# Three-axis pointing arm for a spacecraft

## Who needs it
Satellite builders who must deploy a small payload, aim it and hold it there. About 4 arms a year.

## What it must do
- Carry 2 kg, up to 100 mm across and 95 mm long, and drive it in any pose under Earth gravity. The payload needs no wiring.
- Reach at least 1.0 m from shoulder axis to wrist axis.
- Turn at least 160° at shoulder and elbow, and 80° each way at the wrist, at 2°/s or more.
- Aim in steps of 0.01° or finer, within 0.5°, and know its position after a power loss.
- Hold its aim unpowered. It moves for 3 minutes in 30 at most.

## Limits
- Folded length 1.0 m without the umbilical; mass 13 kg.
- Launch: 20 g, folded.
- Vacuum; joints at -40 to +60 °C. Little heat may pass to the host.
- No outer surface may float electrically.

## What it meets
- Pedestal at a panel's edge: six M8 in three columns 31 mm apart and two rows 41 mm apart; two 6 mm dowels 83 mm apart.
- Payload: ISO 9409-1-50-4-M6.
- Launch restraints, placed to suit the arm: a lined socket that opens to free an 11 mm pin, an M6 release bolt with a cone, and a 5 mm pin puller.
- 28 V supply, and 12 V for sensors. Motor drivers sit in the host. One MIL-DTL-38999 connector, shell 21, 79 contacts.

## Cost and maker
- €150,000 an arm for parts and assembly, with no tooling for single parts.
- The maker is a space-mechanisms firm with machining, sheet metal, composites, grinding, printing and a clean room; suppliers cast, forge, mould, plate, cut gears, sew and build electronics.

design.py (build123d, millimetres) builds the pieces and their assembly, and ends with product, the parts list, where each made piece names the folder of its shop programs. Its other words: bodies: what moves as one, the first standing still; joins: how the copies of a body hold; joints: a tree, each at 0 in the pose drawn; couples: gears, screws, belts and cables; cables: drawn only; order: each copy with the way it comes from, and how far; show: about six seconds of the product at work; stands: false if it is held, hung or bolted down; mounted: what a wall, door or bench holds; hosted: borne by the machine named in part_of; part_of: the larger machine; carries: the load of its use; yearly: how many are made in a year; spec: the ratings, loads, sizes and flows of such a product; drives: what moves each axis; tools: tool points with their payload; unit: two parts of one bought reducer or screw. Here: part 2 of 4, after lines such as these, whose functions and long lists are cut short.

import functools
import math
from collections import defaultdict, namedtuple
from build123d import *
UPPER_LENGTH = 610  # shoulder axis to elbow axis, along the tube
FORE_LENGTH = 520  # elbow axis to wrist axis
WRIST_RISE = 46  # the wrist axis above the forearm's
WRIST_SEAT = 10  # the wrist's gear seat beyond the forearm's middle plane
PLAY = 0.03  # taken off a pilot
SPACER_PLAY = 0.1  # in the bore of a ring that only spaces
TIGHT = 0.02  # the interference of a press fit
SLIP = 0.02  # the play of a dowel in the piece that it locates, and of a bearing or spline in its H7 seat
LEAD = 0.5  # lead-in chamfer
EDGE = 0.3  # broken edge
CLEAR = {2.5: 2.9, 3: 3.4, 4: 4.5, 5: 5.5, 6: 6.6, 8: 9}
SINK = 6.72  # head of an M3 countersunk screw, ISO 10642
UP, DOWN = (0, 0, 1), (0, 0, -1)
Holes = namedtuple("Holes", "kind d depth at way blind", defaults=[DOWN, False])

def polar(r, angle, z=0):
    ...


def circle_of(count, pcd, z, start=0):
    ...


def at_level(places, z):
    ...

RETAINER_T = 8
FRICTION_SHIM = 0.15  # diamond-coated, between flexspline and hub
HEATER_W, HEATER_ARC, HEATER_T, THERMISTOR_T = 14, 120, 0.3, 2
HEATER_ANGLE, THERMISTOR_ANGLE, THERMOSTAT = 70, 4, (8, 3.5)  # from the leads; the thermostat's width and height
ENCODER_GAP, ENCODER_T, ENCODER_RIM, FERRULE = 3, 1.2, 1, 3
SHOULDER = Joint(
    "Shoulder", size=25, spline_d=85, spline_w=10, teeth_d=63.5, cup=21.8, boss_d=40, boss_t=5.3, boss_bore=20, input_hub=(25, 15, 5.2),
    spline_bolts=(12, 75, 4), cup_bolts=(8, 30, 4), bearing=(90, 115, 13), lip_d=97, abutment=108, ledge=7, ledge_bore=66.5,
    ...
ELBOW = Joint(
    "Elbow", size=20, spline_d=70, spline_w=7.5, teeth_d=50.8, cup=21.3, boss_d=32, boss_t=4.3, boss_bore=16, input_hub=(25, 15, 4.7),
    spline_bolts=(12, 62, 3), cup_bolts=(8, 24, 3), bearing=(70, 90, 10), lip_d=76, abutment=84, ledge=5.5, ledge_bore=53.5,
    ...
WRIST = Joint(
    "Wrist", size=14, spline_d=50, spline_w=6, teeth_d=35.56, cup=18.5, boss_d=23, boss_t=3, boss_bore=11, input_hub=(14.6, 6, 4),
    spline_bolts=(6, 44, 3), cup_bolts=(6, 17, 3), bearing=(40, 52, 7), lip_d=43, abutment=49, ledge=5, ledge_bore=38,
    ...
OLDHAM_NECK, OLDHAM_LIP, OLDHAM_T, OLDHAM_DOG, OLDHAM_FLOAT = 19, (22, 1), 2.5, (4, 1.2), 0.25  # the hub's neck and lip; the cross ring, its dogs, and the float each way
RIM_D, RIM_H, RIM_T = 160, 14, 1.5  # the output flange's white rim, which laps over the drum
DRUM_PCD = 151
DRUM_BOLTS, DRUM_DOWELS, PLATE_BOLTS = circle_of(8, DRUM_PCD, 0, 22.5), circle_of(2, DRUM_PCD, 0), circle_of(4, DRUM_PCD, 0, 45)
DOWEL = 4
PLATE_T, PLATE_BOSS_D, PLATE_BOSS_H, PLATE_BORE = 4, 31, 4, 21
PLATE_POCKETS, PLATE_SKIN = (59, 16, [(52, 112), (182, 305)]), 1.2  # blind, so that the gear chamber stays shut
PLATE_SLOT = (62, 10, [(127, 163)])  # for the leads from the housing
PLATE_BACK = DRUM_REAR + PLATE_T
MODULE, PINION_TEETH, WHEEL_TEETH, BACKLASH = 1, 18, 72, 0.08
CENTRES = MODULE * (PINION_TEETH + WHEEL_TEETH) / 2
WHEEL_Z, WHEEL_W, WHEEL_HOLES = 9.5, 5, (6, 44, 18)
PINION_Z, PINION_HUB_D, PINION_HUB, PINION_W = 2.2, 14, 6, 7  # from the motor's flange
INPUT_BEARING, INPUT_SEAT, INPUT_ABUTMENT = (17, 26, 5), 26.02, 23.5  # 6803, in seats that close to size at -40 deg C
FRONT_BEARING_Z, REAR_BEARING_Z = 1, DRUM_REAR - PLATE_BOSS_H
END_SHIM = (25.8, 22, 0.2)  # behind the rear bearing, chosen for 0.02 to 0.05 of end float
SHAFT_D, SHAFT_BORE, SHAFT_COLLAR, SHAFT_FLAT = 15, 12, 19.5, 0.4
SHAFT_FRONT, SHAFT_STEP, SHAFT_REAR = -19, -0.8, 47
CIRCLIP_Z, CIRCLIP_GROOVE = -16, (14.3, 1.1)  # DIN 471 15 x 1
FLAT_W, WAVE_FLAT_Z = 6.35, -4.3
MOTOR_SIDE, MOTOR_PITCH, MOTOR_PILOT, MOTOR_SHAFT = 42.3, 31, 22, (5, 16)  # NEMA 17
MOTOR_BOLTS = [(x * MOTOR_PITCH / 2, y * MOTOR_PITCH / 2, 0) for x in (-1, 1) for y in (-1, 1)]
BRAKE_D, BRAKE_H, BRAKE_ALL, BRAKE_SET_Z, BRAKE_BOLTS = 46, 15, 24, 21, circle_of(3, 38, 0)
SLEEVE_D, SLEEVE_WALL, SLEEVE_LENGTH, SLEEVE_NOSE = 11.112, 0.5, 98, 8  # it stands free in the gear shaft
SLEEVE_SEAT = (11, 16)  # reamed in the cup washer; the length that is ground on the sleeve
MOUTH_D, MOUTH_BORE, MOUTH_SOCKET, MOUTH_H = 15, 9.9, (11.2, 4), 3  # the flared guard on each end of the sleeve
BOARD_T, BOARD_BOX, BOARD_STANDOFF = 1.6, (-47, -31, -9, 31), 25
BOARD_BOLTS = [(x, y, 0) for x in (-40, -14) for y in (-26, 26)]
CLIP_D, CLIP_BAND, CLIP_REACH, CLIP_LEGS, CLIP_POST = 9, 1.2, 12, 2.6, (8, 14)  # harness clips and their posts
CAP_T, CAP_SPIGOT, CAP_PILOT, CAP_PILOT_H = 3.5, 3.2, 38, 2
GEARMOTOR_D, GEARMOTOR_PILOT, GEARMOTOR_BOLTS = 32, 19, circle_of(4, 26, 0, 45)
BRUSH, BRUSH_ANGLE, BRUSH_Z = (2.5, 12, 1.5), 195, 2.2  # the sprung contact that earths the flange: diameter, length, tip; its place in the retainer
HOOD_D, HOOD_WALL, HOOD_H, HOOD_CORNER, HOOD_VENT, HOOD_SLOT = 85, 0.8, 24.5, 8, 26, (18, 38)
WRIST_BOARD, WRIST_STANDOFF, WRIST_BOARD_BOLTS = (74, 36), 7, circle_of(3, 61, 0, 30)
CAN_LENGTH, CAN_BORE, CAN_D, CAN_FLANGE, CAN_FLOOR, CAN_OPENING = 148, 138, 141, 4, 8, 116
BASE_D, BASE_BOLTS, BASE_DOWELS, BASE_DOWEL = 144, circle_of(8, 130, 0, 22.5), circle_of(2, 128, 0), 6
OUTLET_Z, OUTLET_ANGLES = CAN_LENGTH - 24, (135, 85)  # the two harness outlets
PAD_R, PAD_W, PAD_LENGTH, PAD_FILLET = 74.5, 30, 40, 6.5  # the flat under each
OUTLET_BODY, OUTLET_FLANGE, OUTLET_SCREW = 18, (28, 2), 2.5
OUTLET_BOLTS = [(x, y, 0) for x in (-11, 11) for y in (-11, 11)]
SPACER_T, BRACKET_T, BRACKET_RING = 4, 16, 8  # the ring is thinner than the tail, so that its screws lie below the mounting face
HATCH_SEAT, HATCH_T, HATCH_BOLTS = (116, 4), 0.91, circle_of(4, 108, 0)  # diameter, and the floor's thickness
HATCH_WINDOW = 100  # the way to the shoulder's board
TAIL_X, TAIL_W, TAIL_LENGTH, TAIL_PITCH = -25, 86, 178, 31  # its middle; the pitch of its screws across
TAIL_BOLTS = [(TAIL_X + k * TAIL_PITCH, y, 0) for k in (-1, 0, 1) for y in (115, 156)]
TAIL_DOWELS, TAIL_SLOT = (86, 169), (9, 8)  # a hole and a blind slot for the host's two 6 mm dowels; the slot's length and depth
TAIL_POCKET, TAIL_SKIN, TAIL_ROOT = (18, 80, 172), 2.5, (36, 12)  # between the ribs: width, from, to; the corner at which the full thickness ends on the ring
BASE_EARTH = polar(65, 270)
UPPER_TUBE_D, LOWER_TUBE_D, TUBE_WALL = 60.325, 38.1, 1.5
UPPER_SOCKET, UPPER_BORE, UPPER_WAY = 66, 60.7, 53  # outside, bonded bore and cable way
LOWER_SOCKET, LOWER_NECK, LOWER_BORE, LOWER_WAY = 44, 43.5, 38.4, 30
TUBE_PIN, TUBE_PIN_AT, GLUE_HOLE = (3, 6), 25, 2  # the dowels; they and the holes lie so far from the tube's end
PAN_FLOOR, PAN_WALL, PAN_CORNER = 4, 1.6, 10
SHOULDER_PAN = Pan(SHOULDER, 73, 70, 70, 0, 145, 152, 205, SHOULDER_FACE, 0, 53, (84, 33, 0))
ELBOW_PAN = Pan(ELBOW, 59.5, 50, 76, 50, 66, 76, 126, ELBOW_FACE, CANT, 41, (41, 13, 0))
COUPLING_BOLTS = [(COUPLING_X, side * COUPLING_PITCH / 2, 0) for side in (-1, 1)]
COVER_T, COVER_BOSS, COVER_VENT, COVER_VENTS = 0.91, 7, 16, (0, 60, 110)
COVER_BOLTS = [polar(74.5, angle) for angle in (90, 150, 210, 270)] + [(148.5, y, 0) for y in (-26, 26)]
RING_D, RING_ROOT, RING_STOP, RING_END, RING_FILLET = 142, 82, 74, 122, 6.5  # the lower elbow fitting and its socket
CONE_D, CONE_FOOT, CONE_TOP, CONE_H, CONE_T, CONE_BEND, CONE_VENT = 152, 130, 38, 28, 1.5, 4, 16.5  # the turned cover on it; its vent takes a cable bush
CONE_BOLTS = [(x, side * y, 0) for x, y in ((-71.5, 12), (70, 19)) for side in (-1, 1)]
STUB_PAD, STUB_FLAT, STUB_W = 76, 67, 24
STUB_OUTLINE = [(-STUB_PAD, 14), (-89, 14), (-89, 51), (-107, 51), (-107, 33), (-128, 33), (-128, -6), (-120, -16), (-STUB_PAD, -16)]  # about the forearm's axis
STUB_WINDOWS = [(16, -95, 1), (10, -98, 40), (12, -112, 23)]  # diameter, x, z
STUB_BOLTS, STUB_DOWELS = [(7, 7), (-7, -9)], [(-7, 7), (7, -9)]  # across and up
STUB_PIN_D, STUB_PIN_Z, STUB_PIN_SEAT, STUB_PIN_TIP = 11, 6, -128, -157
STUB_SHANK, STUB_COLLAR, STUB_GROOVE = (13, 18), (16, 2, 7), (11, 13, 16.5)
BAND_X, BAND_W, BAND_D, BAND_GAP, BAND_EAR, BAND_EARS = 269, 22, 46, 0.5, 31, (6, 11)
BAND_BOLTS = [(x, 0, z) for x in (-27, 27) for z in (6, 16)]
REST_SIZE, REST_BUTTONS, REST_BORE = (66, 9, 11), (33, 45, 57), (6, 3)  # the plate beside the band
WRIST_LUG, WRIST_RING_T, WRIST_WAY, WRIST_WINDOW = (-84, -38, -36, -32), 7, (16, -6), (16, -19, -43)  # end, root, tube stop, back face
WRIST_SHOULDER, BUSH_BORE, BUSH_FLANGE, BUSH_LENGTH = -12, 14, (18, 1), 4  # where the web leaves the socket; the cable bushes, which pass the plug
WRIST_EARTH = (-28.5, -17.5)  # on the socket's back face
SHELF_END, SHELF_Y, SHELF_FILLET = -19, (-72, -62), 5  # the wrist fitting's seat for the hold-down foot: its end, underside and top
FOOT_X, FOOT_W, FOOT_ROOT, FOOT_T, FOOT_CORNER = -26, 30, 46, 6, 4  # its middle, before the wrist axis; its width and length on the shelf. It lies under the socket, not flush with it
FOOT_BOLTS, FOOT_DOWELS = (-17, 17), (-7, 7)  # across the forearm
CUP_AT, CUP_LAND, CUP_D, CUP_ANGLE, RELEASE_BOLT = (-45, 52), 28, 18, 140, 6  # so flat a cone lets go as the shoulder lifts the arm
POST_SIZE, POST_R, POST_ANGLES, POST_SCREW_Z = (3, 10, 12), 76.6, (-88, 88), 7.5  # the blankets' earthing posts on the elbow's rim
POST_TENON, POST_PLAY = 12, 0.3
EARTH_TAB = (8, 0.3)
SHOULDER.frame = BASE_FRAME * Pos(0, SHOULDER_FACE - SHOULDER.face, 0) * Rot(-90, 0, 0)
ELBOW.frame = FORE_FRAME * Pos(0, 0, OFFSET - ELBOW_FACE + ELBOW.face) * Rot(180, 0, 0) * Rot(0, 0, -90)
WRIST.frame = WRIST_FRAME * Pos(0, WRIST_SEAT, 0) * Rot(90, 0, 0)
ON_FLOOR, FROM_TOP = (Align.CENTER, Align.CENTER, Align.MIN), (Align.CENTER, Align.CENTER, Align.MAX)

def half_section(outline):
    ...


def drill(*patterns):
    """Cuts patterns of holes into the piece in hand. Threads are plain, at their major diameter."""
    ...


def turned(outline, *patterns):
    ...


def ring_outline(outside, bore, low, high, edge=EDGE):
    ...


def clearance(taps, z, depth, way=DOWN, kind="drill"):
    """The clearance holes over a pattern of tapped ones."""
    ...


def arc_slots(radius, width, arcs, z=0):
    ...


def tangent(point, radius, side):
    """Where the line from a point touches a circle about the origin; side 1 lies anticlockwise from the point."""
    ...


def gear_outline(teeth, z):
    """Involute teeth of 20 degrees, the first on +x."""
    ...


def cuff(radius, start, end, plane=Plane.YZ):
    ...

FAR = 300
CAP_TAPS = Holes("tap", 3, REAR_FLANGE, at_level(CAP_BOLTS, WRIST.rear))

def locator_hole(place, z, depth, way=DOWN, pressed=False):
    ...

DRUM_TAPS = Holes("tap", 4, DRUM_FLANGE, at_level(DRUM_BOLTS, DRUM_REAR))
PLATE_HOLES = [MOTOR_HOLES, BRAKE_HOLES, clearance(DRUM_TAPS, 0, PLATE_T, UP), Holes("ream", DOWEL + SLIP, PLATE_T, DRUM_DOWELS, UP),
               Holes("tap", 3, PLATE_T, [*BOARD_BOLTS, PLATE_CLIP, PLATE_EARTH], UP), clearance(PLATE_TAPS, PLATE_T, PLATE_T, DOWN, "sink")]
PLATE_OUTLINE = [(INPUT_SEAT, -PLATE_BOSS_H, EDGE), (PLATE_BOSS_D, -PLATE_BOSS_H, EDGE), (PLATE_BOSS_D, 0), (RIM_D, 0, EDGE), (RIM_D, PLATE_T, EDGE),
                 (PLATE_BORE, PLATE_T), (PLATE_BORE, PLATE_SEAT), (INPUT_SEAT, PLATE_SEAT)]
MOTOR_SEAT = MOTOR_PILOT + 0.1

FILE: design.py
def make_motor_plate():
    with BuildPart() as plate:
        revolve(half_section(PLATE_OUTLINE), Axis.Z)
        with Locations((CENTRES, 0)):
            Hole(MOTOR_SEAT / 2)
        extrude(arc_slots(*PLATE_POCKETS, PLATE_SKIN), PLATE_T, dir=UP, mode=Mode.SUBTRACT)
        extrude(arc_slots(*PLATE_SLOT), PLATE_T, dir=UP, mode=Mode.SUBTRACT)
        drill(*PLATE_HOLES)
    return plate.part


WHEEL_D, PINION_D = MODULE * (WHEEL_TEETH + 2), MODULE * (PINION_TEETH + 2)
SEAT_D, JOURNAL_D = SHAFT_D - 0.02, INPUT_BEARING[0] + 0.01  # g6 under the hubs, k5 in the bearings
JOURNALS = [(SHAFT_STEP, FRONT_BEARING_Z + INPUT_BEARING[2]), (REAR_BEARING_Z, REAR_BEARING_Z + INPUT_BEARING[2] + 1)]
BRAKE_FLAT_Z = PLATE_BACK + BRAKE_SET_Z - 1
SHAFT_FLATS = [(0, WAVE_FLAT_Z), (-90, WAVE_FLAT_Z), (0, BRAKE_FLAT_Z)]  # angle and middle, under the set screws
WHEEL_LIGHTENING = Holes("drill", WHEEL_HOLES[2], WHEEL_W, circle_of(*WHEEL_HOLES[:2], WHEEL_Z + WHEEL_W))


def gear_shaft_outline(stock=0):
    """stock: what is left on the ground diameters."""
    (front, collar), (rear, end), groove = *JOURNALS, CIRCLIP_Z - CIRCLIP_GROOVE[1]
    seat, journal, top = SEAT_D + stock, JOURNAL_D + stock, WHEEL_Z + WHEEL_W
    return [(SHAFT_BORE, SHAFT_FRONT, EDGE), (seat, SHAFT_FRONT, LEAD), (seat, groove), (CIRCLIP_GROOVE[0], groove), (CIRCLIP_GROOVE[0], CIRCLIP_Z), (seat, CIRCLIP_Z),
            (seat, front), (journal, front, EDGE), (journal, collar), (SHAFT_COLLAR, collar), (SHAFT_COLLAR, WHEEL_Z, 1), (WHEEL_D, WHEEL_Z), (WHEEL_D, top),
            (SHAFT_COLLAR, top), (SHAFT_COLLAR, rear), (journal, rear), (journal, end, EDGE), (seat, end), (seat, SHAFT_REAR, LEAD), (SHAFT_BORE, SHAFT_REAR, EDGE)]


def make_gear_shaft():
    """The hollow input shaft, with the spur wheel cut on it."""
    with BuildPart() as shaft:
        extrude(gear_outline(WHEEL_TEETH, WHEEL_Z), WHEEL_W, dir=UP)
        Hole(SHAFT_D / 2)
        revolve(half_section([(min(d, INPUT_BEARING[1]), *rest) for d, *rest in gear_shaft_outline()]), Axis.Z)
        drill(WHEEL_LIGHTENING)
        for angle, z in SHAFT_FLATS:
            with Locations(Rot(0, 0, angle) * Pos(SHAFT_D / 2 - SHAFT_FLAT, 0, z)):
                Box(2, SHAFT_D, FLAT_W, align=(Align.MIN, Align.CENTER, Align.CENTER), mode=Mode.SUBTRACT)
    return shaft.part


PINION_SET = Holes("tap", 3, (PINION_HUB_D - MOTOR_SHAFT[0]) / 2 + 1, [(0, PINION_HUB_D / 2, PINION_HUB / 2)], (0, -1, 0))


def pinion_outline(stock=0):
    bore, top = MOTOR_SHAFT[0] + 0.02 - stock, PINION_HUB + PINION_W
    return [(bore, 0, EDGE), (PINION_HUB_D, 0, EDGE), (PINION_HUB_D, PINION_HUB), (PINION_D, PINION_HUB), (PINION_D, top), (bore, top, EDGE)]


def make_pinion():
    with BuildPart() as pinion:
        revolve(half_section([(min(p[0], PINION_HUB_D), *p[1:]) for p in pinion_outline() if p[:2] != (PINION_D, PINION_HUB)]), Axis.Z)
        extrude(gear_outline(PINION_TEETH, PINION_HUB), PINION_W, dir=UP)
        Hole(pinion_outline()[0][0] / 2)
        drill(PINION_SET)
    return pinion.part


def tube(d, wall, length, *patterns):
    with BuildPart() as piece:
        Cylinder(d / 2, length, align=ON_FLOOR)
        Hole(d / 2 - wall)
        drill(*patterns)
    return piece.part


SLEEVE_GROUND = SLEEVE_SEAT[0] + TIGHT


def make_cable_sleeve():
    """It turns with the output, and keeps the harness off the fast shaft."""
    bore, seat = SLEEVE_D - 2 * SLEEVE_WALL, SLEEVE_SEAT[1]
    return turned([(bore, 0), (SLEEVE_GROUND, 0), (SLEEVE_GROUND, seat), (SLEEVE_D, seat), (SLEEVE_D, SLEEVE_LENGTH), (bore, SLEEVE_LENGTH)])


WAVE_SPACER_OUTLINE = ring_outline(20, SHAFT_D + SPACER_PLAY, 0, SHOULDER.rear - ELBOW.rear)
CLIP_POST_OUTLINE = [(CLEAR[3], 0), (CLIP_POST[0], 0, EDGE), (*CLIP_POST, EDGE), (CLEAR[3], CLIP_POST[1])]
MOUTH_FLARE = [polar(MOUTH_H - 0.5, angle) for angle in (60, 40, 20, 0)]
MOUTH_OUTLINE = [(MOUTH_SOCKET[0], -MOUTH_SOCKET[1], EDGE), (MOUTH_D, -MOUTH_SOCKET[1], EDGE), (MOUTH_D, MOUTH_H, EDGE),
                 *[(MOUTH_BORE + 2 * (MOUTH_FLARE[-1][0] - x), MOUTH_H - MOUTH_FLARE[0][1] + y) for x, y, _ in MOUTH_FLARE], (MOUTH_BORE, 0), (MOUTH_SOCKET[0], 0)]


def make_wave_spacer():
    return turned(WAVE_SPACER_OUTLINE)


def make_sleeve_mouth():
    """Its bore is under the sleeve's, so that no wire meets the steel's edge."""
    return turned(MOUTH_OUTLINE)


def make_clip_post():
    return turned(CLIP_POST_OUTLINE)


BOARD_SCREW_HOLE, BOARD_CORNER = 3.2, 4


def make_joint_board():
    """It lies beside the axis, and lifts out past the harness."""
    x0, y0, x1, y1 = BOARD_BOX
    with BuildPart() as board:
        with BuildSketch():
            with Locations(((x0 + x1) / 2, (y0 + y1) / 2)):
                RectangleRounded(x1 - x0, y1 - y0, BOARD_CORNER)
        extrude(amount=BOARD_T)
        drill(Holes("drill", BOARD_SCREW_HOLE, BOARD_T, BOARD_BOLTS, UP))
    return board.part


# ================================================================ the wrist's fast side
def make_wrist_board():
    with BuildPart() as board:
        Cylinder(WRIST_BOARD[0] / 2, BOARD_T, align=ON_FLOOR)
        Hole(WRIST_BOARD[1] / 2)
        drill(Holes("drill", BOARD_SCREW_HOLE, BOARD_T, WRIST_BOARD_BOLTS, UP))
    return board.part


CAP_OUTLINE = [(GEARMOTOR_PILOT + SLIP, -CAP_SPIGOT, EDGE), (WRIST.spline_d - SLIP / 2, -CAP_SPIGOT, EDGE), (WRIST.spline_d - SLIP / 2, 0), (WRIST.rear_d, 0, EDGE), (WRIST.rear_d, CAP_T, EDGE),
               (CAP_PILOT - PLAY, CAP_T), (CAP_PILOT - PLAY, CAP_T + CAP_PILOT_H, LEAD), (GEARMOTOR_D + 1, CAP_T + CAP_PILOT_H, EDGE), (GEARMOTOR_D + 1, CAP_T), (GEARMOTOR_PILOT + SLIP, CAP_T, EDGE)]
CAP_HOLES = [clearance(WRIST.rear_taps, CAP_T, CAP_T), Holes("drill", CLEAR[3], CAP_T + CAP_SPIGOT, at_level(GEARMOTOR_BOLTS, CAP_T)), clearance(CAP_TAPS, CAP_T, CAP_T, DOWN, "sink"),
             locator_hole(WRIST.rear_dowel, CAP_T, CAP_T)]


def make_wrist_cap():
    return turned(CAP_OUTLINE, *CAP_HOLES)


HOOD_BORE = HOOD_D - 2 * HOOD_WALL
HOOD_OUTLINE = [(HOOD_VENT, 0), (HOOD_BORE, 0, HOOD_CORNER - HOOD_WALL / 2), (HOOD_BORE, -HOOD_H), (HOOD_D, -HOOD_H), (HOOD_D, HOOD_WALL, HOOD_CORNER), (HOOD_VENT, HOOD_WALL)]
HOOD_HOLES = Holes("drill", CLEAR[3], HOOD_WALL, WRIST_BOARD_BOLTS, UP)


def hood_slot():
    with BuildSketch() as slot:
        with PolarLocations(HOOD_SLOT[1] + HOOD_SLOT[0] / 2, 1, math.degrees(math.atan2(WRIST_WINDOW[2], WRIST_WINDOW[1]))):
            SlotCenterToCenter(HOOD_SLOT[0], HOOD_SLOT[0])
    return slot.sketch


def make_wrist_cover():
    """It shields the board, and keeps the blanket off it."""
    with BuildPart() as hood:
        revolve(half_section(HOOD_OUTLINE), Axis.Z)
        extrude(hood_slot(), HOOD_H, both=True, mode=Mode.SUBTRACT)
        drill(HOOD_HOLES)
    return hood.part


# ================================================================ base
PAD_BAND, PAD_Z = math.ceil(2 * math.hypot(PAD_R, PAD_W / 2)) + 1, CAN_LENGTH - PAD_LENGTH
CAN_OUTLINE = [(CAN_BORE, 0, EDGE), (RIM_D, 0, EDGE), (RIM_D, CAN_FLANGE, EDGE), (CAN_D, CAN_FLANGE), (CAN_D, PAD_Z), (PAD_BAND, PAD_Z), (PAD_BAND, CAN_LENGTH),
               (CAN_OPENING, CAN_LENGTH), (CAN_OPENING, CAN_LENGTH - CAN_FLOOR), (CAN_BORE, CAN_LENGTH - CAN_FLOOR)]
BASE_TAPS = Holes("tap", 6, CAN_FLOOR, at_level(BASE_BOLTS, CAN_LENGTH))
CAN_HOLES = [clearance(DRUM_TAPS, 0, CAN_FLANGE, UP), Holes("ream", DOWEL + SLIP, CAN_FLANGE, DRUM_DOWELS, UP), BASE_TAPS, Holes("ream", BASE_DOWEL + SLIP, CAN_FLOOR, at_level(BASE_DOWELS, CAN_LENGTH))]
PADS = [Plane(origin=polar(PAD_R, a, OUTLET_Z), x_dir=polar(1, a - 90), z_dir=polar(1, a)) for a in OUTLET_ANGLES]
OUTLET_HOLES = [Holes(kind, d, PAD_R - CAN_BORE / 2 + 1.5, [tuple(pad.from_local_coords(p)) for p in places], tuple(-pad.z_dir))
                for pad in PADS for kind, d, places in (("drill", OUTLET_BODY + 0.5, [(0, 0, 0)]), ("tap", OUTLET_SCREW, OUTLET_BOLTS))]
SPACER_HOLES = [clearance(BASE_TAPS, SPACER_T, SPACER_T), Holes("drill", BASE_DOWEL + 0.2, SPACER_T, at_level(BASE_DOWELS, SPACER_T))]
HATCH_Z, HEAD_ROOM = HATCH_SEAT[1], 11
BRACKET_HOLES = [clearance(BASE_TAPS, BRACKET_RING, BRACKET_RING), Holes("ream", BASE_DOWEL - TIGHT, BRACKET_RING, at_level(BASE_DOWELS, BRACKET_RING)),
                 Holes("drill", CLEAR[8], BRACKET_T, at_level(TAIL_BOLTS, BRACKET_T)), Holes("ream", BASE_DOWEL + SLIP, BRACKET_T, [(TAIL_X, TAIL_DOWELS[0], BRACKET_T)]),
                 Holes("tap", 3, HATCH_Z, at_level(HATCH_BOLTS, HATCH_Z)), Holes("tap", 3, BRACKET_RING, at_level([BASE_EARTH], BRACKET_RING))]


def can_end():
    """The can's outside at its two pads."""
    with BuildSketch(Plane.XY.offset(PAD_Z)) as outline:
        Circle(CAN_D / 2)
        for angle in OUTLET_ANGLES:
            with PolarLocations(PAD_R - 5, 1, angle):
                Rectangle(10, PAD_W)
        fillet([v for v in outline.vertices() if abs(math.hypot(v.X, v.Y) - CAN_D / 2) < 0.01 and v.Y > 1], PAD_FILLET)
    return outline.sketch


def make_base_can():
    with BuildPart() as can:
        extrude(can_end(), PAD_LENGTH, dir=UP)
        revolve(half_section([(0, 0), (RIM_D, 0, EDGE), *CAN_OUTLINE[2:5], (0, PAD_Z)]), Axis.Z)
        revolve(half_section([(0, 0), (CAN_BORE + 2 * EDGE, 0), (CAN_BORE, EDGE), *CAN_OUTLINE[:-3:-1], (CAN_OPENING, CAN_LENGTH), (0, CAN_LENGTH)]), Axis.Z, mode=Mode.SUBTRACT)
        drill(*CAN_HOLES, *OUTLET_HOLES)
    return can.part


def spacer_outline():
    with BuildSketch() as outline:
        Circle(BASE_D / 2)
        Circle(CAN_OPENING / 2, mode=Mode.SUBTRACT)
    return outline.sketch


def make_thermal_spacer():
    with BuildPart() as spacer:
        extrude(spacer_outline(), SPACER_T)
        drill(*SPACER_HOLES)
    return spacer.part


def bracket_outline():
    with BuildSketch() as outline:
        Circle(BASE_D / 2)
        with Locations((TAIL_X, 0)):
            Rectangle(TAIL_W, TAIL_LENGTH, align=(Align.CENTER, Align.MIN))
        fillet(outline.vertices().filter_by_position(Axis.Y, 10, TAIL_LENGTH + 1), 8)
    return outline.sketch


def bracket_step():
    """Where the bracket is no thicker than its ring."""
    with BuildSketch() as step:
        Rectangle(2 * BASE_D, 2 * BASE_D)
        with Locations(TAIL_ROOT):
            Rectangle(FAR, FAR, align=(Align.MAX, Align.MIN), mode=Mode.SUBTRACT)
    return step.sketch


def tail_pockets():
    width, start, end = TAIL_POCKET
    with BuildSketch() as pockets:
        with Locations(*[(TAIL_X + side * TAIL_PITCH / 2, (start + end) / 2) for side in (-1, 1)]):
            RectangleRounded(width, end - start, 6.5)
    return pockets.sketch


def dowel_slot():
    with BuildSketch() as slot:
        with Locations((TAIL_X, TAIL_DOWELS[1])):
            SlotOverall(TAIL_SLOT[0], BASE_DOWEL + SLIP, rotation=90)
    return slot.sketch


SUNK_BOLTS = [p for p in BASE_BOLTS if p[0] < TAIL_ROOT[0] and p[1] > TAIL_ROOT[1]]


def make_base_bracket():
    """Its ribbed back, at z = BRACKET_T, is the mounting face."""
    with BuildPart() as bracket:
        extrude(bracket_outline(), BRACKET_T)
        for room, floor in ((bracket_step(), BRACKET_RING), (tail_pockets(), TAIL_SKIN), (dowel_slot(), BRACKET_T - TAIL_SLOT[1])):
            extrude(Pos(0, 0, floor) * room, BRACKET_T, dir=UP, mode=Mode.SUBTRACT)
        with Locations((0, 0, HATCH_Z)):
            Cylinder(HATCH_SEAT[0] / 2, BRACKET_T, align=ON_FLOOR, mode=Mode.SUBTRACT)
        with Locations(*at_level(SUNK_BOLTS, BRACKET_RING)):
            Cylinder(HEAD_ROOM / 2, BRACKET_T, align=ON_FLOOR, mode=Mode.SUBTRACT)
        Hole(HATCH_WINDOW / 2)
        drill(*BRACKET_HOLES)
    return bracket.part


def make_base_hatch():
    with BuildPart() as hatch:
        Cylinder(HATCH_SEAT[0] / 2 - 0.3, HATCH_T, align=ON_FLOOR)
        drill(Holes("drill", CLEAR[3], HATCH_T, HATCH_BOLTS, UP), Holes("drill", 8, HATCH_T, [(0, 0, 0)], UP))  # screws and vent
    return hatch.part


# ================================================================ upper link
# Each end fitting is an open pan on its joint's output face (z = 0), with the tube's socket toward +x.
def pan_outline(pan, inset=0):
    """The pan's outside, or with inset its pocket."""
    radius, neck = pan.radius - inset, (pan.root + (6 if pan.cant else 0), UPPER_SOCKET / 2 - inset)
    touch = tangent(neck, radius, 1)
    with BuildSketch() as outline:
        Circle(radius)
        Polygon(touch, (touch[0], -touch[1]), (neck[0], -neck[1]), neck, align=None)
        if inset:
            with Locations((pan.pocket_x, 0)):
                Rectangle(FAR, FAR, align=(Align.MIN, Align.CENTER), mode=Mode.SUBTRACT)
            fillet(outline.vertices().group_by(Axis.X)[-1], PAN_CORNER)
        elif pan is SHOULDER_PAN:
            with Locations(*COVER_BOLTS[:4]):
                Circle(COVER_BOSS / 2)
            fillet([v for v in outline.vertices() if any(abs((Vector(v) - Vector(p)).length - COVER_BOSS / 2) < 0.01 for p in COVER_BOLTS[:4]) and Vector(v).length < radius + 0.01], PAN_CORNER)
    return outline.sketch


def socket_plane(pan):
    """Square to the tube, where its axis meets the joint's."""
    return Plane(origin=(0, 0, pan.axis), x_dir=(0, 1, 0), z_dir=Vector(1, 0, 0).rotate(Axis.Y, -pan.cant))


def socket_outline(bore, way, stop, end, way_from):
    """What is bored out of a socket."""
    return [(0, way_from), (way, way_from), (way, stop), (bore, stop), (bore, end - LEAD), (bore + 2 * LEAD, end), (0, end)]


def socket_holes(middle, outside, bore):
    """Through a socket's wall, about a plane that is square to the tube: the dowels' along its x, the adhesive's along its y."""
    return [Holes(kind, d, (outside - bore) / 2 + 0.5, [tuple(middle.origin + side * way * outside / 2)], tuple(-side * way))
            for kind, d, way in (("ream", TUBE_PIN[0] - TIGHT, middle.x_dir), ("drill", GLUE_HOLE, middle.y_dir)) for side in (-1, 1)]


def tube_holes(d, length):
    return [Holes("ream", TUBE_PIN[0] + SLIP, TUBE_WALL + 0.5, [(0, side * d / 2, z) for z in (TUBE_PIN_AT, length - TUBE_PIN_AT)], (0, -side, 0)) for side in (-1, 1)]


def pan_socket_holes(pan):
    middle = socket_plane(pan).location * Pos(0, 0, pan.root + TUBE_PIN_AT) * Rot(0, 0, 90 if pan is SHOULDER_PAN else 0)
    return socket_holes(Plane(middle), UPPER_SOCKET, UPPER_BORE)


def pan_holes(pan):
    j, shoulder = pan.joint, pan is SHOULDER_PAN
    cover = [Holes("tap", 3, 6.5, at_level(COVER_BOLTS, pan.height), DOWN, True)] if shoulder else []
    floor = Holes("tap", 3, PAN_FLOOR, [(pan.clip_x, -CLIP_REACH, 0), pan.earth, *(COUPLING_BOLTS if shoulder else [])], UP)
    return [clearance(j.link_taps, 0, PAN_FLOOR, UP), Holes("ream", j.stop_pin + SLIP, PAN_FLOOR, [(-j.stop_r, 0, 0)], UP), floor, *cover]


def end_fitting(pan):
    across = socket_plane(pan)
    with BuildPart() as fitting:
        extrude(pan_outline(pan), pan.tower)
        if pan.cant:
            with Locations((pan.tower_x, 0, pan.height)):
                Box(FAR, FAR, FAR, align=(Align.MAX, Align.CENTER, Align.MIN), mode=Mode.SUBTRACT)
            split(bisect_by=across.offset(pan.root), keep=Keep.BOTTOM)
        add(cuff(UPPER_SOCKET / 2, pan.root, pan.end, across))
        extrude(Pos(0, 0, PAN_FLOOR) * pan_outline(pan, PAN_WALL), pan.tower, mode=Mode.SUBTRACT)
        add(across.location * turned(socket_outline(UPPER_BORE, UPPER_WAY, pan.root, pan.end, pan.pocket_x - 8)), mode=Mode.SUBTRACT)
        Cylinder(pan.joint.pilot / 2, PAN_FLOOR, align=ON_FLOOR, mode=Mode.SUBTRACT)
        Cone(pan.joint.pilot / 2 + LEAD, pan.joint.pilot / 2, LEAD, align=ON_FLOOR, mode=Mode.SUBTRACT)
        drill(*pan_holes(pan), *pan_socket_holes(pan))
    return fitting.part


def make_shoulder_fitting():
    return end_fitting(SHOULDER_PAN)


def make_upper_elbow_fitting():
    return end_fitting(ELBOW_PAN)


COVER_HOLES = [Holes("drill", CLEAR[3], COVER_T, COVER_BOLTS, UP), Holes("drill", COVER_VENT, COVER_T, [(x, 0, 0) for x in COVER_VENTS], UP)]


def make_shoulder_cover():
    with BuildPart() as cover:
        extrude(pan_outline(SHOULDER_PAN), COVER_T)
        drill(*COVER_HOLES)
    return cover.part


UPPER_TUBE_LENGTH = UPPER_LENGTH - SHOULDER_PAN.root - ELBOW_PAN.root
LOWER_TUBE_LENGTH = FORE_LENGTH + WRIST_LUG[2] - RING_STOP
POST_TAP = Holes("tap", 3, POST_SIZE[0], [(POST_SIZE[0] / 2, 0, POST_SCREW_Z)], (-1, 0, 0))


def make_upper_tube():
    return tube(UPPER_TUBE_D, TUBE_WALL, UPPER_TUBE_LENGTH, *tube_holes(UPPER_TUBE_D, UPPER_TUBE_LENGTH))


def post_outline():
    with BuildSketch(Plane.YZ) as outline:
        with Locations((0, -POST_TENON)):
            Rectangle(POST_SIZE[1], POST_TENON + POST_SIZE[2], align=(Align.CENTER, Align.MIN))
        fillet(outline.vertices().group_by(Axis.Y)[-1], 4)
    return outline.sketch


def make_earth_post():
    with BuildPart() as post:
        extrude(post_outline(), POST_SIZE[0] / 2, both=True)
        drill(POST_TAP)
    return post.part


# ================================================================ forearm
# The lower elbow fitting is a ring round motor, brake and board; its z points away from the motor plate.
RING_AXIS = LOWER_SOCKET / 2
RING_HOLES = [clearance(DRUM_TAPS, 0, CAN_FLANGE, UP), Holes("ream", DOWEL + SLIP, CAN_FLANGE, circle_of(2, DRUM_PCD, 0, 90), UP)]
RING_CROSS_HOLES = [Holes(kind, d, STUB_PAD - STUB_FLAT, [(-STUB_PAD, -y, RING_AXIS - z) for y, z in places], (1, 0, 0))
                    for kind, d, places in (("drill", CLEAR[5], STUB_BOLTS), ("ream", DOWEL + SLIP, STUB_DOWELS))]
RING_SOCKET_HOLES = socket_holes(Plane(origin=(RING_STOP + TUBE_PIN_AT, 0, RING_AXIS), x_dir=(0, 1, 0), z_dir=(1, 0, 0)), LOWER_NECK, LOWER_BORE)
CONE_TAPS = Holes("tap", 3, 6.5, at_level(CONE_BOLTS, LOWER_SOCKET), DOWN, True)
STUB_SET = Holes("tap", 3, (STUB_W - STUB_SHANK[0]) / 2 + 0.5, [(STUB_PIN_SEAT + sum(STUB_GROOVE[1:]) / 2, STUB_W / 2, STUB_PIN_Z)], (0, -1, 0))
STUB_HOLES = [Holes("tap", 5, 8, [(-STUB_PAD, y, z) for y, z in STUB_BOLTS], (-1, 0, 0), True), Holes("ream", DOWEL - TIGHT, 6, [(-STUB_PAD, y, z) for y, z in STUB_DOWELS], (-1, 0, 0), True),
              Holes("ream", STUB_SHANK[0], STUB_SHANK[1] + 1, [(STUB_PIN_SEAT, 0, STUB_PIN_Z)], (1, 0, 0), True), STUB_SET]
STUB_EARTH = Holes("tap", 3, 5, [(-97, -STUB_W / 2, 22)], (0, 1, 0), True)
STUB_LIGHTENING = [Holes("drill", d, STUB_W, [(x, -STUB_W / 2, z)], (0, 1, 0)) for d, x, z in STUB_WINDOWS]


def ring_outside(d):
    """The outside of the ring or of its flange, with the socket's lug and the stub's pad."""
    with BuildSketch() as outline:
        Circle(d / 2)
        Rectangle(RING_ROOT, LOWER_SOCKET, align=(Align.MIN, Align.CENTER))
        Rectangle(STUB_PAD, STUB_W + 8, align=(Align.MAX, Align.CENTER))
        fillet([v for v in outline.vertices() if abs(Vector(v).length - d / 2) < 0.01 and abs(v.Y) > 1], RING_FILLET)
    return outline.sketch


def ring_room():
    with BuildSketch() as room:
        Circle(CAN_BORE / 2)
        with Locations((-STUB_FLAT, 0)):
            Rectangle(10, FAR, align=(Align.MAX, Align.CENTER), mode=Mode.SUBTRACT)
        fillet(room.vertices().group_by(Axis.X)[0], PAN_CORNER)
    return room.sketch


def make_lower_elbow_fitting():
    across = Plane(origin=(0, 0, RING_AXIS), x_dir=(0, 1, 0), z_dir=(1, 0, 0))
    with BuildPart() as fitting:
        extrude(ring_outside(RIM_D), CAN_FLANGE)
        extrude(ring_outside(RING_D), LOWER_SOCKET)
        add(cuff(LOWER_NECK / 2, RING_ROOT, RING_END, across))
        extrude(ring_room(), LOWER_SOCKET, mode=Mode.SUBTRACT)
        add(across.location * turned(socket_outline(LOWER_BORE, LOWER_WAY, RING_STOP, RING_END, STUB_FLAT - 2)), mode=Mode.SUBTRACT)
        drill(*RING_HOLES, *RING_CROSS_HOLES, *RING_SOCKET_HOLES, CONE_TAPS)
    return fitting.part


CONE_HOLES = clearance(CONE_TAPS, CONE_H - CONE_T, CONE_T, UP)
CONE_LINE = [(CONE_VENT / 2, 0), (CONE_TOP / 2, 0), (CONE_FOOT / 2, CONE_H), (CONE_D / 2, CONE_H)]  # its inside, from the top to the brim


def make_elbow_cover():
    """It shuts in motor, brake, board and harness, and carries the blanket's cone."""
    slide = CONE_T * math.tan(math.atan2(CONE_H, (CONE_FOOT - CONE_TOP) / 2) / 2)
    with BuildPart() as cover:
        with BuildSketch(Plane.XZ) as section:
            Polygon(*CONE_LINE, *[(r + (slide if k in (1, 2) else 0), z - CONE_T) for k, (r, z) in enumerate(CONE_LINE)][::-1], align=None)
            for r, z, radius in ((CONE_TOP / 2, 0, CONE_BEND), (CONE_TOP / 2, -CONE_T, CONE_BEND + CONE_T), (CONE_FOOT / 2, CONE_H, CONE_BEND + CONE_T), (CONE_FOOT / 2, CONE_H - CONE_T, CONE_BEND)):
                fillet(section.vertices().sort_by_distance((r, z, 0))[0], radius)
        revolve(axis=Axis.Z)
        drill(CONE_HOLES)
    return cover.part


def make_lower_tube():
    return tube(LOWER_TUBE_D, TUBE_WALL, LOWER_TUBE_LENGTH, *tube_holes(LOWER_TUBE_D, LOWER_TUBE_LENGTH))

def stub_side():
    with BuildSketch(Plane.XZ) as side:
        Polygon(*STUB_OUTLINE, align=None)
        fillet([v for v in side.vertices() if v.X < -STUB_PAD - 1], 5)
    return side.sketch


def make_stub():
    """The lug by which the launch lock holds the elbow."""
    with BuildPart() as stub:
        extrude(stub_side(), STUB_W / 2, both=True)
        drill(*STUB_HOLES, *STUB_LIGHTENING, STUB_EARTH)
    return stub.part


STUB_PIN_LENGTH = STUB_PIN_SEAT - STUB_PIN_TIP
STUB_PRESS, STUB_LEAD = STUB_SHANK[0] + TIGHT, STUB_SHANK[0] - 0.2
STUB_PIN_OUTLINE = [(0, -STUB_SHANK[1]), (STUB_LEAD, -STUB_SHANK[1], LEAD), (STUB_LEAD, -STUB_GROOVE[2]), (STUB_GROOVE[0], -STUB_GROOVE[2]), (STUB_GROOVE[0], -STUB_GROOVE[1]),
                    (STUB_PRESS, -STUB_GROOVE[1]), (STUB_PRESS, 0), (STUB_COLLAR[0], 0, EDGE), STUB_COLLAR[:2], (STUB_PIN_D, STUB_COLLAR[2]), (STUB_PIN_D, STUB_PIN_LENGTH, 2.5), (0, STUB_PIN_LENGTH)]


def make_stub_pin():
    return turned(STUB_PIN_OUTLINE)


def band_side(ear):
    with BuildSketch() as side:
        Circle(BAND_D / 2)
        Rectangle(2 * BAND_EAR, ear, align=(Align.CENTER, Align.MIN))
        fillet([v for v in side.vertices() if abs(v.Y - ear) < 0.01 and abs(v.X) < BAND_EAR - 1], 3.5)
        Circle(LOWER_TUBE_D / 2, mode=Mode.SUBTRACT)
        with Locations((0, BAND_GAP)):
            Rectangle(FAR, FAR, align=(Align.CENTER, Align.MAX), mode=Mode.SUBTRACT)
    return side.sketch


BAND_HOLES = [Holes(kind, d, ear - BAND_GAP, [(x, ear, z) for x, _, z in BAND_BOLTS], (0, -1, 0)) for kind, d, ear in zip(("tap", "drill"), (3, CLEAR[3]), BAND_EARS)]
BAND_EARTH = Holes("tap", 3, 5, [(-BAND_EAR, (BAND_EARS[1] + BAND_GAP) / 2, BAND_W / 2)], (1, 0, 0), True)  # in the lower half's far ear


def band_half(k, *patterns):
    with BuildPart() as half:
        extrude(band_side(BAND_EARS[k]), BAND_W)
        drill(BAND_HOLES[k], *patterns)
    return half.part


def make_band_top():
    return band_half(0)


def make_band_bottom():
    return band_half(1, BAND_EARTH)


REST_HOLES = [Holes("drill", CLEAR[3], REST_SIZE[2], [(z, 0, REST_SIZE[2]) for _, _, z in BAND_BOLTS[:2]]),
              Holes("tap", 4, REST_SIZE[1], [(x, -REST_SIZE[1] / 2, REST_SIZE[2] / 2) for x in REST_BUTTONS], (0, 1, 0))]


def rest_outline():
    with BuildSketch() as outline:
        RectangleRounded(*REST_SIZE[:2], 3, align=(Align.MIN, Align.CENTER))
    return outline.sketch


def make_rest_plate():
    """On the ground the forearm rests on it in a cradle; in flight three button screws plug the cradle's threads. It takes no launch load."""
    with BuildPart() as plate:
        extrude(rest_outline(), REST_SIZE[2])
        with Locations(*at_level(REST_HOLES[0].at, 0)):
            Cylinder(REST_BORE[0] / 2, REST_BORE[1], align=ON_FLOOR, mode=Mode.SUBTRACT)
        drill(*REST_HOLES)
    return plate.part


# The wrist fitting's z is the wrist axis, 0 in the forearm's middle plane.
WEB_Z = WRIST.rear + CAP_T - WRIST_SEAT
WEB_HOLES = [clearance(WRIST.rear_taps, WEB_Z + WRIST_RING_T, WRIST_RING_T), Holes("tap", 3, WRIST_RING_T, at_level(WRIST_BOARD_BOLTS, WEB_Z + WRIST_RING_T)),
             Holes("ream", WRIST_WINDOW[0], WRIST_RING_T, [(*WRIST_WINDOW[1:], WEB_Z + WRIST_RING_T)]), locator_hole(WRIST.rear_dowel, WEB_Z + WRIST_RING_T, WRIST_RING_T)]
SHELF_HOLES = [Holes("tap", 5, SHELF_Y[1] - SHELF_Y[0] + 0.5, [(FOOT_X, SHELF_Y[0], z) for z in FOOT_BOLTS], (0, 1, 0)),
               Holes("ream", DOWEL - TIGHT, 6.5, [(FOOT_X, SHELF_Y[0], z) for z in FOOT_DOWELS], (0, 1, 0), True)]
WRIST_WAY_HOLE = Holes("ream", WRIST_WAY[0], WRIST_LUG[3] - WRIST_LUG[2], [(WRIST_LUG[2], -WRIST_RISE, WRIST_WAY[1])], (1, 0, 0))
WRIST_EARTH_TAP = Holes("tap", 3, WRIST_LUG[3] - WRIST_LUG[1], [(WRIST_LUG[3], *WRIST_EARTH)], (-1, 0, 0))
WRIST_SOCKET_HOLES = socket_holes(Plane(origin=(WRIST_LUG[2] - TUBE_PIN_AT, -WRIST_RISE, 0), x_dir=(0, 0, 1), z_dir=(-1, 0, 0)), LOWER_NECK, LOWER_BORE)
BUSH_OUTLINE = [(BUSH_BORE, -BUSH_LENGTH, EDGE), (WRIST_WAY[0] - 2 * SLIP, -BUSH_LENGTH, EDGE), (WRIST_WAY[0] - 2 * SLIP, 0), (BUSH_FLANGE[0], 0), (BUSH_FLANGE[0], BUSH_FLANGE[1]), (BUSH_BORE, BUSH_FLANGE[1], LEAD)]


def make_cable_bush():
    return turned(BUSH_OUTLINE)


def wrist_web():
    root = WRIST_LUG[1]
    top, bottom = (root, WRIST_SHOULDER), (SHELF_END, SHELF_Y[0])
    with BuildSketch(Plane.XY.offset(WEB_Z)) as web:
        Circle(WRIST.rear_d / 2)
        Polygon(tangent(top, WRIST.rear_d / 2, -1), top, (root, bottom[1]), bottom, tangent(bottom, WRIST.rear_d / 2, 1), align=None)
    return web.sketch


def wrist_block():
    """The socket's floor, with the shelf behind it."""
    (_, root, _, back), (under, over), top = WRIST_LUG, SHELF_Y, RING_AXIS - WRIST_RISE
    with BuildSketch() as block:
        Polygon((root, top), (root, under), (SHELF_END, under), (SHELF_END, over), (back, over), (back, top), align=None)
        fillet(block.vertices().sort_by_distance((back, over, 0))[0], SHELF_FILLET)
    return block.sketch


def make_wrist_fitting():
    end, root, stop, _ = WRIST_LUG
    across = Plane(origin=(0, -WRIST_RISE, 0), z_dir=(-1, 0, 0))
    with BuildPart() as fitting:
        extrude(wrist_web(), WRIST_RING_T)
        extrude(wrist_block(), RING_AXIS, both=True)
        add(cuff(LOWER_NECK / 2, -root, -end, across))
        add(across.location * turned([(0, -stop), *socket_outline(LOWER_BORE, 0, -stop, -end, 0)[3:]]), mode=Mode.SUBTRACT)
        Hole(CAP_PILOT / 2)
        with Locations((0, 0, WEB_Z)):
            Cone(CAP_PILOT / 2 + LEAD, CAP_PILOT / 2, LEAD, align=ON_FLOOR, mode=Mode.SUBTRACT)
        drill(*WEB_HOLES, WRIST_WAY_HOLE, WRIST_EARTH_TAP, *WRIST_SOCKET_HOLES, *SHELF_HOLES)
    return fitting.part


# The hold-down foot's origin is the middle of its cup, on its underside.
FOOT_OFF = (FOOT_X - CUP_AT[0], -CUP_AT[1])  # the middle of its root
CUP_DEPTH = CUP_D / 2 / math.tan(math.radians(CUP_ANGLE / 2))
FOOT_HOLES = [Holes(kind, d, FOOT_T, [(FOOT_OFF[0], FOOT_OFF[1] + y, 0) for y in places], UP) for kind, d, places in (("drill", CLEAR[5], FOOT_BOLTS), ("ream", DOWEL + SLIP, FOOT_DOWELS))]
RELEASE_HOLE = Holes("drill", CLEAR[RELEASE_BOLT], FOOT_T, [(0, 0, 0)], UP)


def foot_outline():
    corners = [(FOOT_OFF[0] + x * FOOT_W / 2, FOOT_OFF[1] + y * FOOT_ROOT / 2) for x, y in ((-1, -1), (1, -1), (1, 1))]
    with BuildSketch() as outline:
        Circle(CUP_LAND / 2)
        Polygon(tangent(corners[0], CUP_LAND / 2, -1), *corners, tangent(corners[-1], CUP_LAND / 2, 1), align=None)
        fillet(outline.vertices().filter_by_position(Axis.Y, -FAR, -CUP_LAND / 2 - 1), FOOT_CORNER)
    return outline.sketch


def make_hold_down_foot():
    with BuildPart() as foot:
        extrude(foot_outline(), FOOT_T)
        Cone(CUP_D / 2, 0, CUP_DEPTH, align=ON_FLOOR, mode=Mode.SUBTRACT)
        drill(*FOOT_HOLES, RELEASE_HOLE)
    return foot.part


# ================================================================ bought parts
CAP_HEADS = {3: (5.5, 2.5), 4: (7, 3), 5: (8.5, 4), 6: (10, 5), 8: (13, 6)}  # ISO 4762: head, key
BUTTON_HEADS = {2.5: (4.7, 1.4, 1.5), 3: (5.7, 1.65, 2), 4: (7.6, 2.2, 2.5), 5: (9.5, 2.75, 3)}  # ISO 7380: head, height, key


def make_screw(standard, d, length):
    tip = [(0, -length), (d, -length, 0.12 * d)]
    if standard == "ISO4762":
        head, key = CAP_HEADS[d]
        outline, top, deep = [*tip, (d, 0), (head, 0), (head, d, 0.1 * d), (0, d)], d, 0.55 * d
    elif standard == "ISO7380":
        head, top, key = BUTTON_HEADS[d]
        outline, deep = [*tip, (d, 0), (head, 0), (head, 0.15 * top), (0.85 * head, 0.55 * top), (0.5 * head, top), (0, top)], 0.65 * top
    elif standard == "ISO10642":
        outline, top, key, deep = [*tip, (d, (d - SINK) / 2), (SINK, 0), (0, 0)], 0, 2, 1.3
    else:
        outline, top, key, deep = [*tip, (d, 0), (0, 0)], 0, d / 2, 1.5
    with BuildPart() as screw:
        revolve(half_section(outline), Axis.Z)
        with BuildSketch(Plane.XY.offset(top)):
            RegularPolygon(key / 2, 6, major_radius=False)
        extrude(amount=-deep, mode=Mode.SUBTRACT)
    return screw.part


def make_dowel(d, length):
    return turned([(0, 0), (d, 0, d / 10), (d, length, d / 10), (0, length)])


def make_stop_pin(j):
    """ISO 8734: the lead at z = 0, the rounded end in the stop's arc."""
    d, lead = j.stop_pin, 0.2 * j.stop_pin
    with BuildPart() as pin:
        revolve(half_section([(0, 0), (d - 2 * lead * math.tan(math.radians(15)), 0), (d, lead), (d, j.stop_length), (0, j.stop_length)]), Axis.Z)
        fillet(pin.edges().filter_by(GeomType.CIRCLE).sort_by(Axis.Z)[-1], 0.08 * d)
    return pin.part


STUD, STUD_NECK = 6, 0.75


def make_standoff(length):
    with BuildPart() as standoff:
        revolve(half_section([(0, -STUD), (3, -STUD, 0.3), (3, -STUD_NECK), (2.35, -STUD_NECK), (2.35, 0), (6.5, 0, 0.44), (6.5, length, 0.44), (0, length)]), Axis.Z)
        with BuildSketch():
            RegularPolygon(5.5 / 2, 6, major_radius=False, rotation=30)
        extrude(amount=length, both=True, mode=Mode.INTERSECT)
        drill(Holes("drill", 3, min(STUD, length - 1.5), [(0, 0, length)]))
    return standoff.part


def make_washer():
    return tube(7, 1.9, 0.5)


TAG_T, TAG_EYE = 0.3, 10.5


def make_solder_tag():
    with BuildPart() as tag:
        with BuildSketch():
            Circle(2.75)
            SlotCenterPoint((TAG_EYE / 2, 0), (TAG_EYE, 0), 3)
        extrude(amount=TAG_T)
        drill(Holes("drill", 3.2, TAG_T, [(0, 0, 0)], UP), Holes("drill", 1.4, TAG_T, [(TAG_EYE, 0, 0)], UP))
    return tag.part


def make_circular_spline(j):
    return turned([(1.002 * j.teeth_d, 0), (j.spline_d, 0, LEAD), (j.spline_d, j.spline_w, LEAD), (1.002 * j.teeth_d, j.spline_w)],
                  Holes("drill", j.spline_taps.d + 0.5, j.spline_w, at_level(j.spline_taps.at, 0), UP))


def make_flexspline(j):
    d, t, low = 0.993 * j.teeth_d, 0.012 * j.teeth_d, -j.cup
    return turned([(j.boss_bore, low), (j.boss_d, low), (j.boss_d, low + t / 2), (d - 8 * t, low + t / 2), (d - t, low + 4 * t), (d - t, -t), (d, 0), (d, j.spline_w), (d - 3 * t, j.spline_w),
                   (d - 3 * t, low + 4.5 * t), (d - 9 * t, low + 1.5 * t), (j.boss_d, low + 1.5 * t), (j.boss_d, low + j.boss_t), (j.boss_bore, low + j.boss_t)],
                  Holes("drill", j.cup_taps.d + 0.5, j.boss_t, at_level(j.cup_taps.at, low), UP))


def make_friction_shim(j):
    return turned([(j.boss_bore + 0.2, j.cup_seat), (j.boss_d, j.cup_seat), (j.boss_d, -j.cup), (j.boss_bore + 0.2, -j.cup)], clearance(j.cup_taps, -j.cup, FRICTION_SHIM))


def wave_set_holes(j):
    hub, bore, rise = j.input_hub
    return [Holes("drill", 3, (hub - bore) / 2 + 1, [polar(hub / 2, angle, j.spline_w + rise / 2)], polar(-1, angle)) for angle in (0, -90)]


def make_wave_generator(j):
    hub, bore, rise = j.input_hub
    ball, race, top = 0.07 * j.teeth_d, 0.82 * j.teeth_d, j.spline_w - 0.3
    (lip, lip_t), seat, room = OLDHAM_LIP, j.spline_w - OLDHAM_T, 2 * OLDHAM_FLOAT
    if j is WRIST:
        inside = [(hub, top), (hub, j.spline_w + rise), (bore, j.spline_w + rise), (bore, 0)]
    else:
        inside = [(hub + 2 * room, top), (hub + 2 * room, seat), (OLDHAM_NECK + room, seat), (OLDHAM_NECK + room, lip_t), (lip + room, lip_t), (lip + room, 0)]
    with BuildPart() as plug:
        revolve(half_section([(0.95 * j.teeth_d, 0), (0.95 * j.teeth_d, top), (race + 0.8 * ball, top), (race + 0.8 * ball, top / 2), (race - 0.8 * ball, top / 2),
                              (race - 0.8 * ball, top), *inside]), Axis.Z)
        with Locations(*circle_of(23, race, top / 2)):
            Sphere(ball / 2)
        if j is WRIST:
            drill(*wave_set_holes(j))
        else:
            extrude(oldham_dogs(hub + 2 * room, seat, -45, SLIP), OLDHAM_DOG[1] + 0.1, dir=DOWN, mode=Mode.SUBTRACT)
    return plug.part


def oldham_dogs(outside, z, angle, play=0):
    """A pair of the cross ring's dogs or, with play, their slots."""
    with BuildSketch(Plane.XY.offset(z)) as dogs:
        Circle(outside / 2)
        Circle(OLDHAM_NECK / 2 + (0 if play else OLDHAM_FLOAT), mode=Mode.SUBTRACT)
        Rectangle(2 * outside, OLDHAM_DOG[0] + play, rotation=angle, mode=Mode.INTERSECT)
    return dogs.sketch


def make_oldham_hub(j):
    """It is fast on the gear shaft; its lip, a ring that the gear's maker crimps on, holds the wave generator along the axis."""
    (hub, bore, rise), (lip, lip_t), top = j.input_hub, OLDHAM_LIP, j.spline_w
    with BuildPart() as piece:
        revolve(half_section([(bore, 0), (lip, 0), (lip, lip_t), (OLDHAM_NECK, lip_t), (OLDHAM_NECK, top), (hub, top), (hub, top + rise), (bore, top + rise)]), Axis.Z)
        extrude(oldham_dogs(hub + 1, top, 45, SLIP), OLDHAM_DOG[1] + 0.1, dir=UP, mode=Mode.SUBTRACT)
        drill(*wave_set_holes(j))
    return piece.part


def make_oldham_ring(j):
    outside, bore, low, top = j.input_hub[0], OLDHAM_NECK + 2 * OLDHAM_FLOAT, j.spline_w - OLDHAM_T, j.spline_w
    with BuildPart() as ring:
        revolve(half_section([(bore, low), (outside, low), (outside, top), (bore, top)]), Axis.Z)
        extrude(oldham_dogs(outside, top, 45), OLDHAM_DOG[1], dir=UP)
        extrude(oldham_dogs(outside, low, -45), OLDHAM_DOG[1], dir=DOWN)
    return ring.part


def make_bearing_ring(j, outer):
    """A ring of a thin angular contact bearing; the outer one has its back at z = 0."""
    pitch, ball = (j.bore + j.outer) / 2, j.width / 2
    inside, outside = (pitch + 0.6 * ball, j.outer) if outer else (j.bore, pitch - 0.6 * ball)
    with BuildPart() as ring:
        with BuildSketch(Plane.XZ) as section:
            with Locations(((inside + outside) / 4, j.width / 2)):
                Rectangle((outside - inside) / 2, j.width)
            chamfer(section.vertices(), 0.04 * j.width)
            with Locations((pitch / 2, j.width / 2)):
                Circle(0.52 * ball, mode=Mode.SUBTRACT)
                if outer:
                    Rectangle(0.95 * ball, j.width / 2, align=(Align.CENTER, Align.MIN), mode=Mode.SUBTRACT)
        revolve(axis=Axis.Z)
    return ring.part


def make_bearing_balls(j):
    pitch, ball = (j.bore + j.outer) / 2, j.width / 2
    with BuildPart() as balls:
        with BuildSketch(Plane.XZ):
            with Locations((pitch / 2, j.width / 2 + 0.2 * ball)):
                Rectangle(0.35 * ball, 0.8 * ball)
        revolve(axis=Axis.Z)
        with Locations(*circle_of(26, pitch, j.width / 2)):
            Sphere(ball / 2)
    return balls.part


def make_input_bearing_ring(outer):
    bore, outside, width = INPUT_BEARING
    if outer:
        return turned([(20, 0), (outside, 0, EDGE), (outside, width, EDGE), (20, width), (20, 3.4), (19, 3.4), (19, 1.6), (20, 1.6)])
    return turned([(bore, 0), (19.9, 0), (19.9, 1.55), (18.9, 1.55), (18.9, 3.45), (19.9, 3.45), (19.9, width), (bore, width)])


def make_end_shim():
    outside, bore, t = END_SHIM
    return tube(outside, (outside - bore) / 2, t)


def make_circlip(groove, t, lug, width, hole, gap):
    """DIN 471, sprung into its groove."""
    inner, across = groove / 2, gap / 2 + hole
    with BuildPart() as ring:
        with BuildSketch():
            with Locations((0, 0.2 * width)):
                Circle(inner + 0.8 * width)
            with Locations((-across, -0.6 * inner), (across, -0.6 * inner)):
                Rectangle(2 * hole, inner + lug, align=(Align.CENTER, Align.MAX))
            Circle(inner + lug, mode=Mode.INTERSECT)
            Circle(inner, mode=Mode.SUBTRACT)
            Rectangle(gap, inner + 2 * lug, align=(Align.CENTER, Align.MAX), mode=Mode.SUBTRACT)
            down = math.sqrt((inner + lug - hole) ** 2 - across**2)
            with Locations((-across, -down), (across, -down)):
                Circle(hole / 2, mode=Mode.SUBTRACT)
        extrude(amount=t)
    return ring.part


def motor_slice(top, length):
    with BuildSketch(Plane.XY.offset(top - length)) as square:
        Rectangle(MOTOR_SIDE, MOTOR_SIDE)
        chamfer(square.vertices(), 4.5)
    return square.sketch


MOTOR_TAPS = Holes("drill", 3, 4.5, MOTOR_BOLTS)


def make_motor_caps(j):
    with BuildPart() as caps:
        extrude(motor_slice(0, 5), 5)
        extrude(motor_slice(6 - j.motor_length, 6), 6)
        Cylinder(MOTOR_PILOT / 2, 2, align=ON_FLOOR)
        drill(Holes("drill", MOTOR_SHAFT[0] + 0.2, 6, [(0, 0, 2)]), MOTOR_TAPS)
    return caps.part


def make_motor_stator(j):
    with BuildPart() as stator:
        extrude(motor_slice(-5, j.motor_length - 11), j.motor_length - 11)
    return stator.part


def make_motor_shaft():
    d, length = MOTOR_SHAFT
    with BuildPart() as shaft:
        revolve(half_section([(0, -3.8), (d, -3.8), (d, length, EDGE), (0, length)]), Axis.Z)
        with Locations((0, d / 2 - 0.5, 3)):
            Box(d, d, length, align=(Align.CENTER, Align.MIN, Align.MIN), mode=Mode.SUBTRACT)
    return shaft.part


GEARMOTOR_TAPS = Holes("drill", 3, 4.5, GEARMOTOR_BOLTS, UP)
GEARMOTOR_REACH = WRIST.rear + CAP_T  # from its flange to the wave generator's far face


def make_gearmotor_case():
    d, length = GEARMOTOR_D, WRIST.motor_length
    return turned([(8.2, -2), (GEARMOTOR_PILOT, -2, EDGE), (GEARMOTOR_PILOT, 0), (d, 0, EDGE), (d, 17), (d - 1, 17), (d - 1, 18), (d, 18), (d, length, 1), (0, length), (0, 8), (8.2, 8)], GEARMOTOR_TAPS)


def make_gearmotor_shaft():
    d, end = WRIST.input_hub[1] - 0.02, -GEARMOTOR_REACH
    shoulder = end + WRIST.spline_w + WRIST.input_hub[2]
    with BuildPart() as shaft:
        revolve(half_section([(0, end - 2), (d, end - 2, EDGE), (d, end - 0.8), (5.7, end - 0.8), (5.7, end), (d, end), (d, shoulder), (8, shoulder), (8, 7.8), (0, 7.8)]), Axis.Z)
        for angle in (0, -90):
            with Locations(Rot(0, 0, angle) * Pos(3 - SHAFT_FLAT, 0, shoulder - 2.2)):
                Box(2, d, 4, align=(Align.MIN, Align.CENTER, Align.CENTER), mode=Mode.SUBTRACT)
    return shaft.part


BRAKE_TAPS = Holes("drill", 3, 5, BRAKE_BOLTS, UP)
ARMATURE_SET = Holes("drill", 3, 5.5, [(12, 0, BRAKE_SET_Z)], (-1, 0, 0))


def make_brake_magnet():
    return turned(ring_outline(BRAKE_D, SHAFT_D + 2.5, 0, BRAKE_H), BRAKE_TAPS)


def make_brake_armature():
    """Drawn released, 0.2 off the magnet."""
    low = BRAKE_H + 0.2
    return turned([(SHAFT_D, low), (BRAKE_D, low), (BRAKE_D, low + 3), (24, low + 3), (24, BRAKE_ALL, EDGE), (SHAFT_D, BRAKE_ALL)], ARMATURE_SET)


def on_housing(j, arc, width, t):
    """A patch that lies on the housing's waist, centred on +x."""
    with BuildPart() as patch_:
        revolve(Rot(0, 0, -arc / 2) * half_section([(j.body_d, 0), (j.body_d + 2 * t, 0), (j.body_d + 2 * t, width), (j.body_d, width)]), Axis.Z, arc)
    return patch_.part


def make_heater(j):
    """Its thermostat lies toward the leads, between two of the retainer's screws."""
    width, height = THERMOSTAT
    with BuildPart() as heater:
        add(Pos(0, 0, -HEATER_W / 2) * on_housing(j, HEATER_ARC, HEATER_W, HEATER_T))
        add(Rot(0, 0, 360 / j.retainer_bolts[0] - HEATER_ANGLE) * Pos(0, 0, -width / 2) * on_housing(j, math.degrees(2 * width / j.body_d), width, height))
    return heater.part


def make_thermistor(j):
    return on_housing(j, 5, 6, THERMISTOR_T)


def make_encoder_stator(j):
    with BuildPart() as stator:
        add(Pos(0, 0, j.keeper - ENCODER_T) * tube(j.encoder_d, (j.encoder_d - j.stator_bore) / 2, ENCODER_T))
        with Locations(j.sensors[1]):
            Cylinder(FERRULE / 2, RETAINER_T, align=ON_FLOOR)
    return stator.part


def make_encoder_rotor(j):
    """The stop pin stands in its index notch."""
    return tube(j.encoder_d, (j.encoder_d - j.rotor_bore) / 2, ENCODER_T, Holes("drill", j.stop_pin + PLAY, ENCODER_T, [(j.stop_r, 0, 0)], UP))


def rod(d, length):
    return turned([(0, 0), (d, 0), (d, length), (0, length)])


def make_earthing_contact():
    """Its tip, at z = 0, is drawn half pressed in."""
    d, length, tip = BRUSH
    return turned([(0, 0), (tip, 0, 0.5), (tip, 1), (d - 2 * SLIP, 1), (d - 2 * SLIP, length + 1), (0, length + 1)])


def make_earth_tab():
    return rod(*EARTH_TAB)
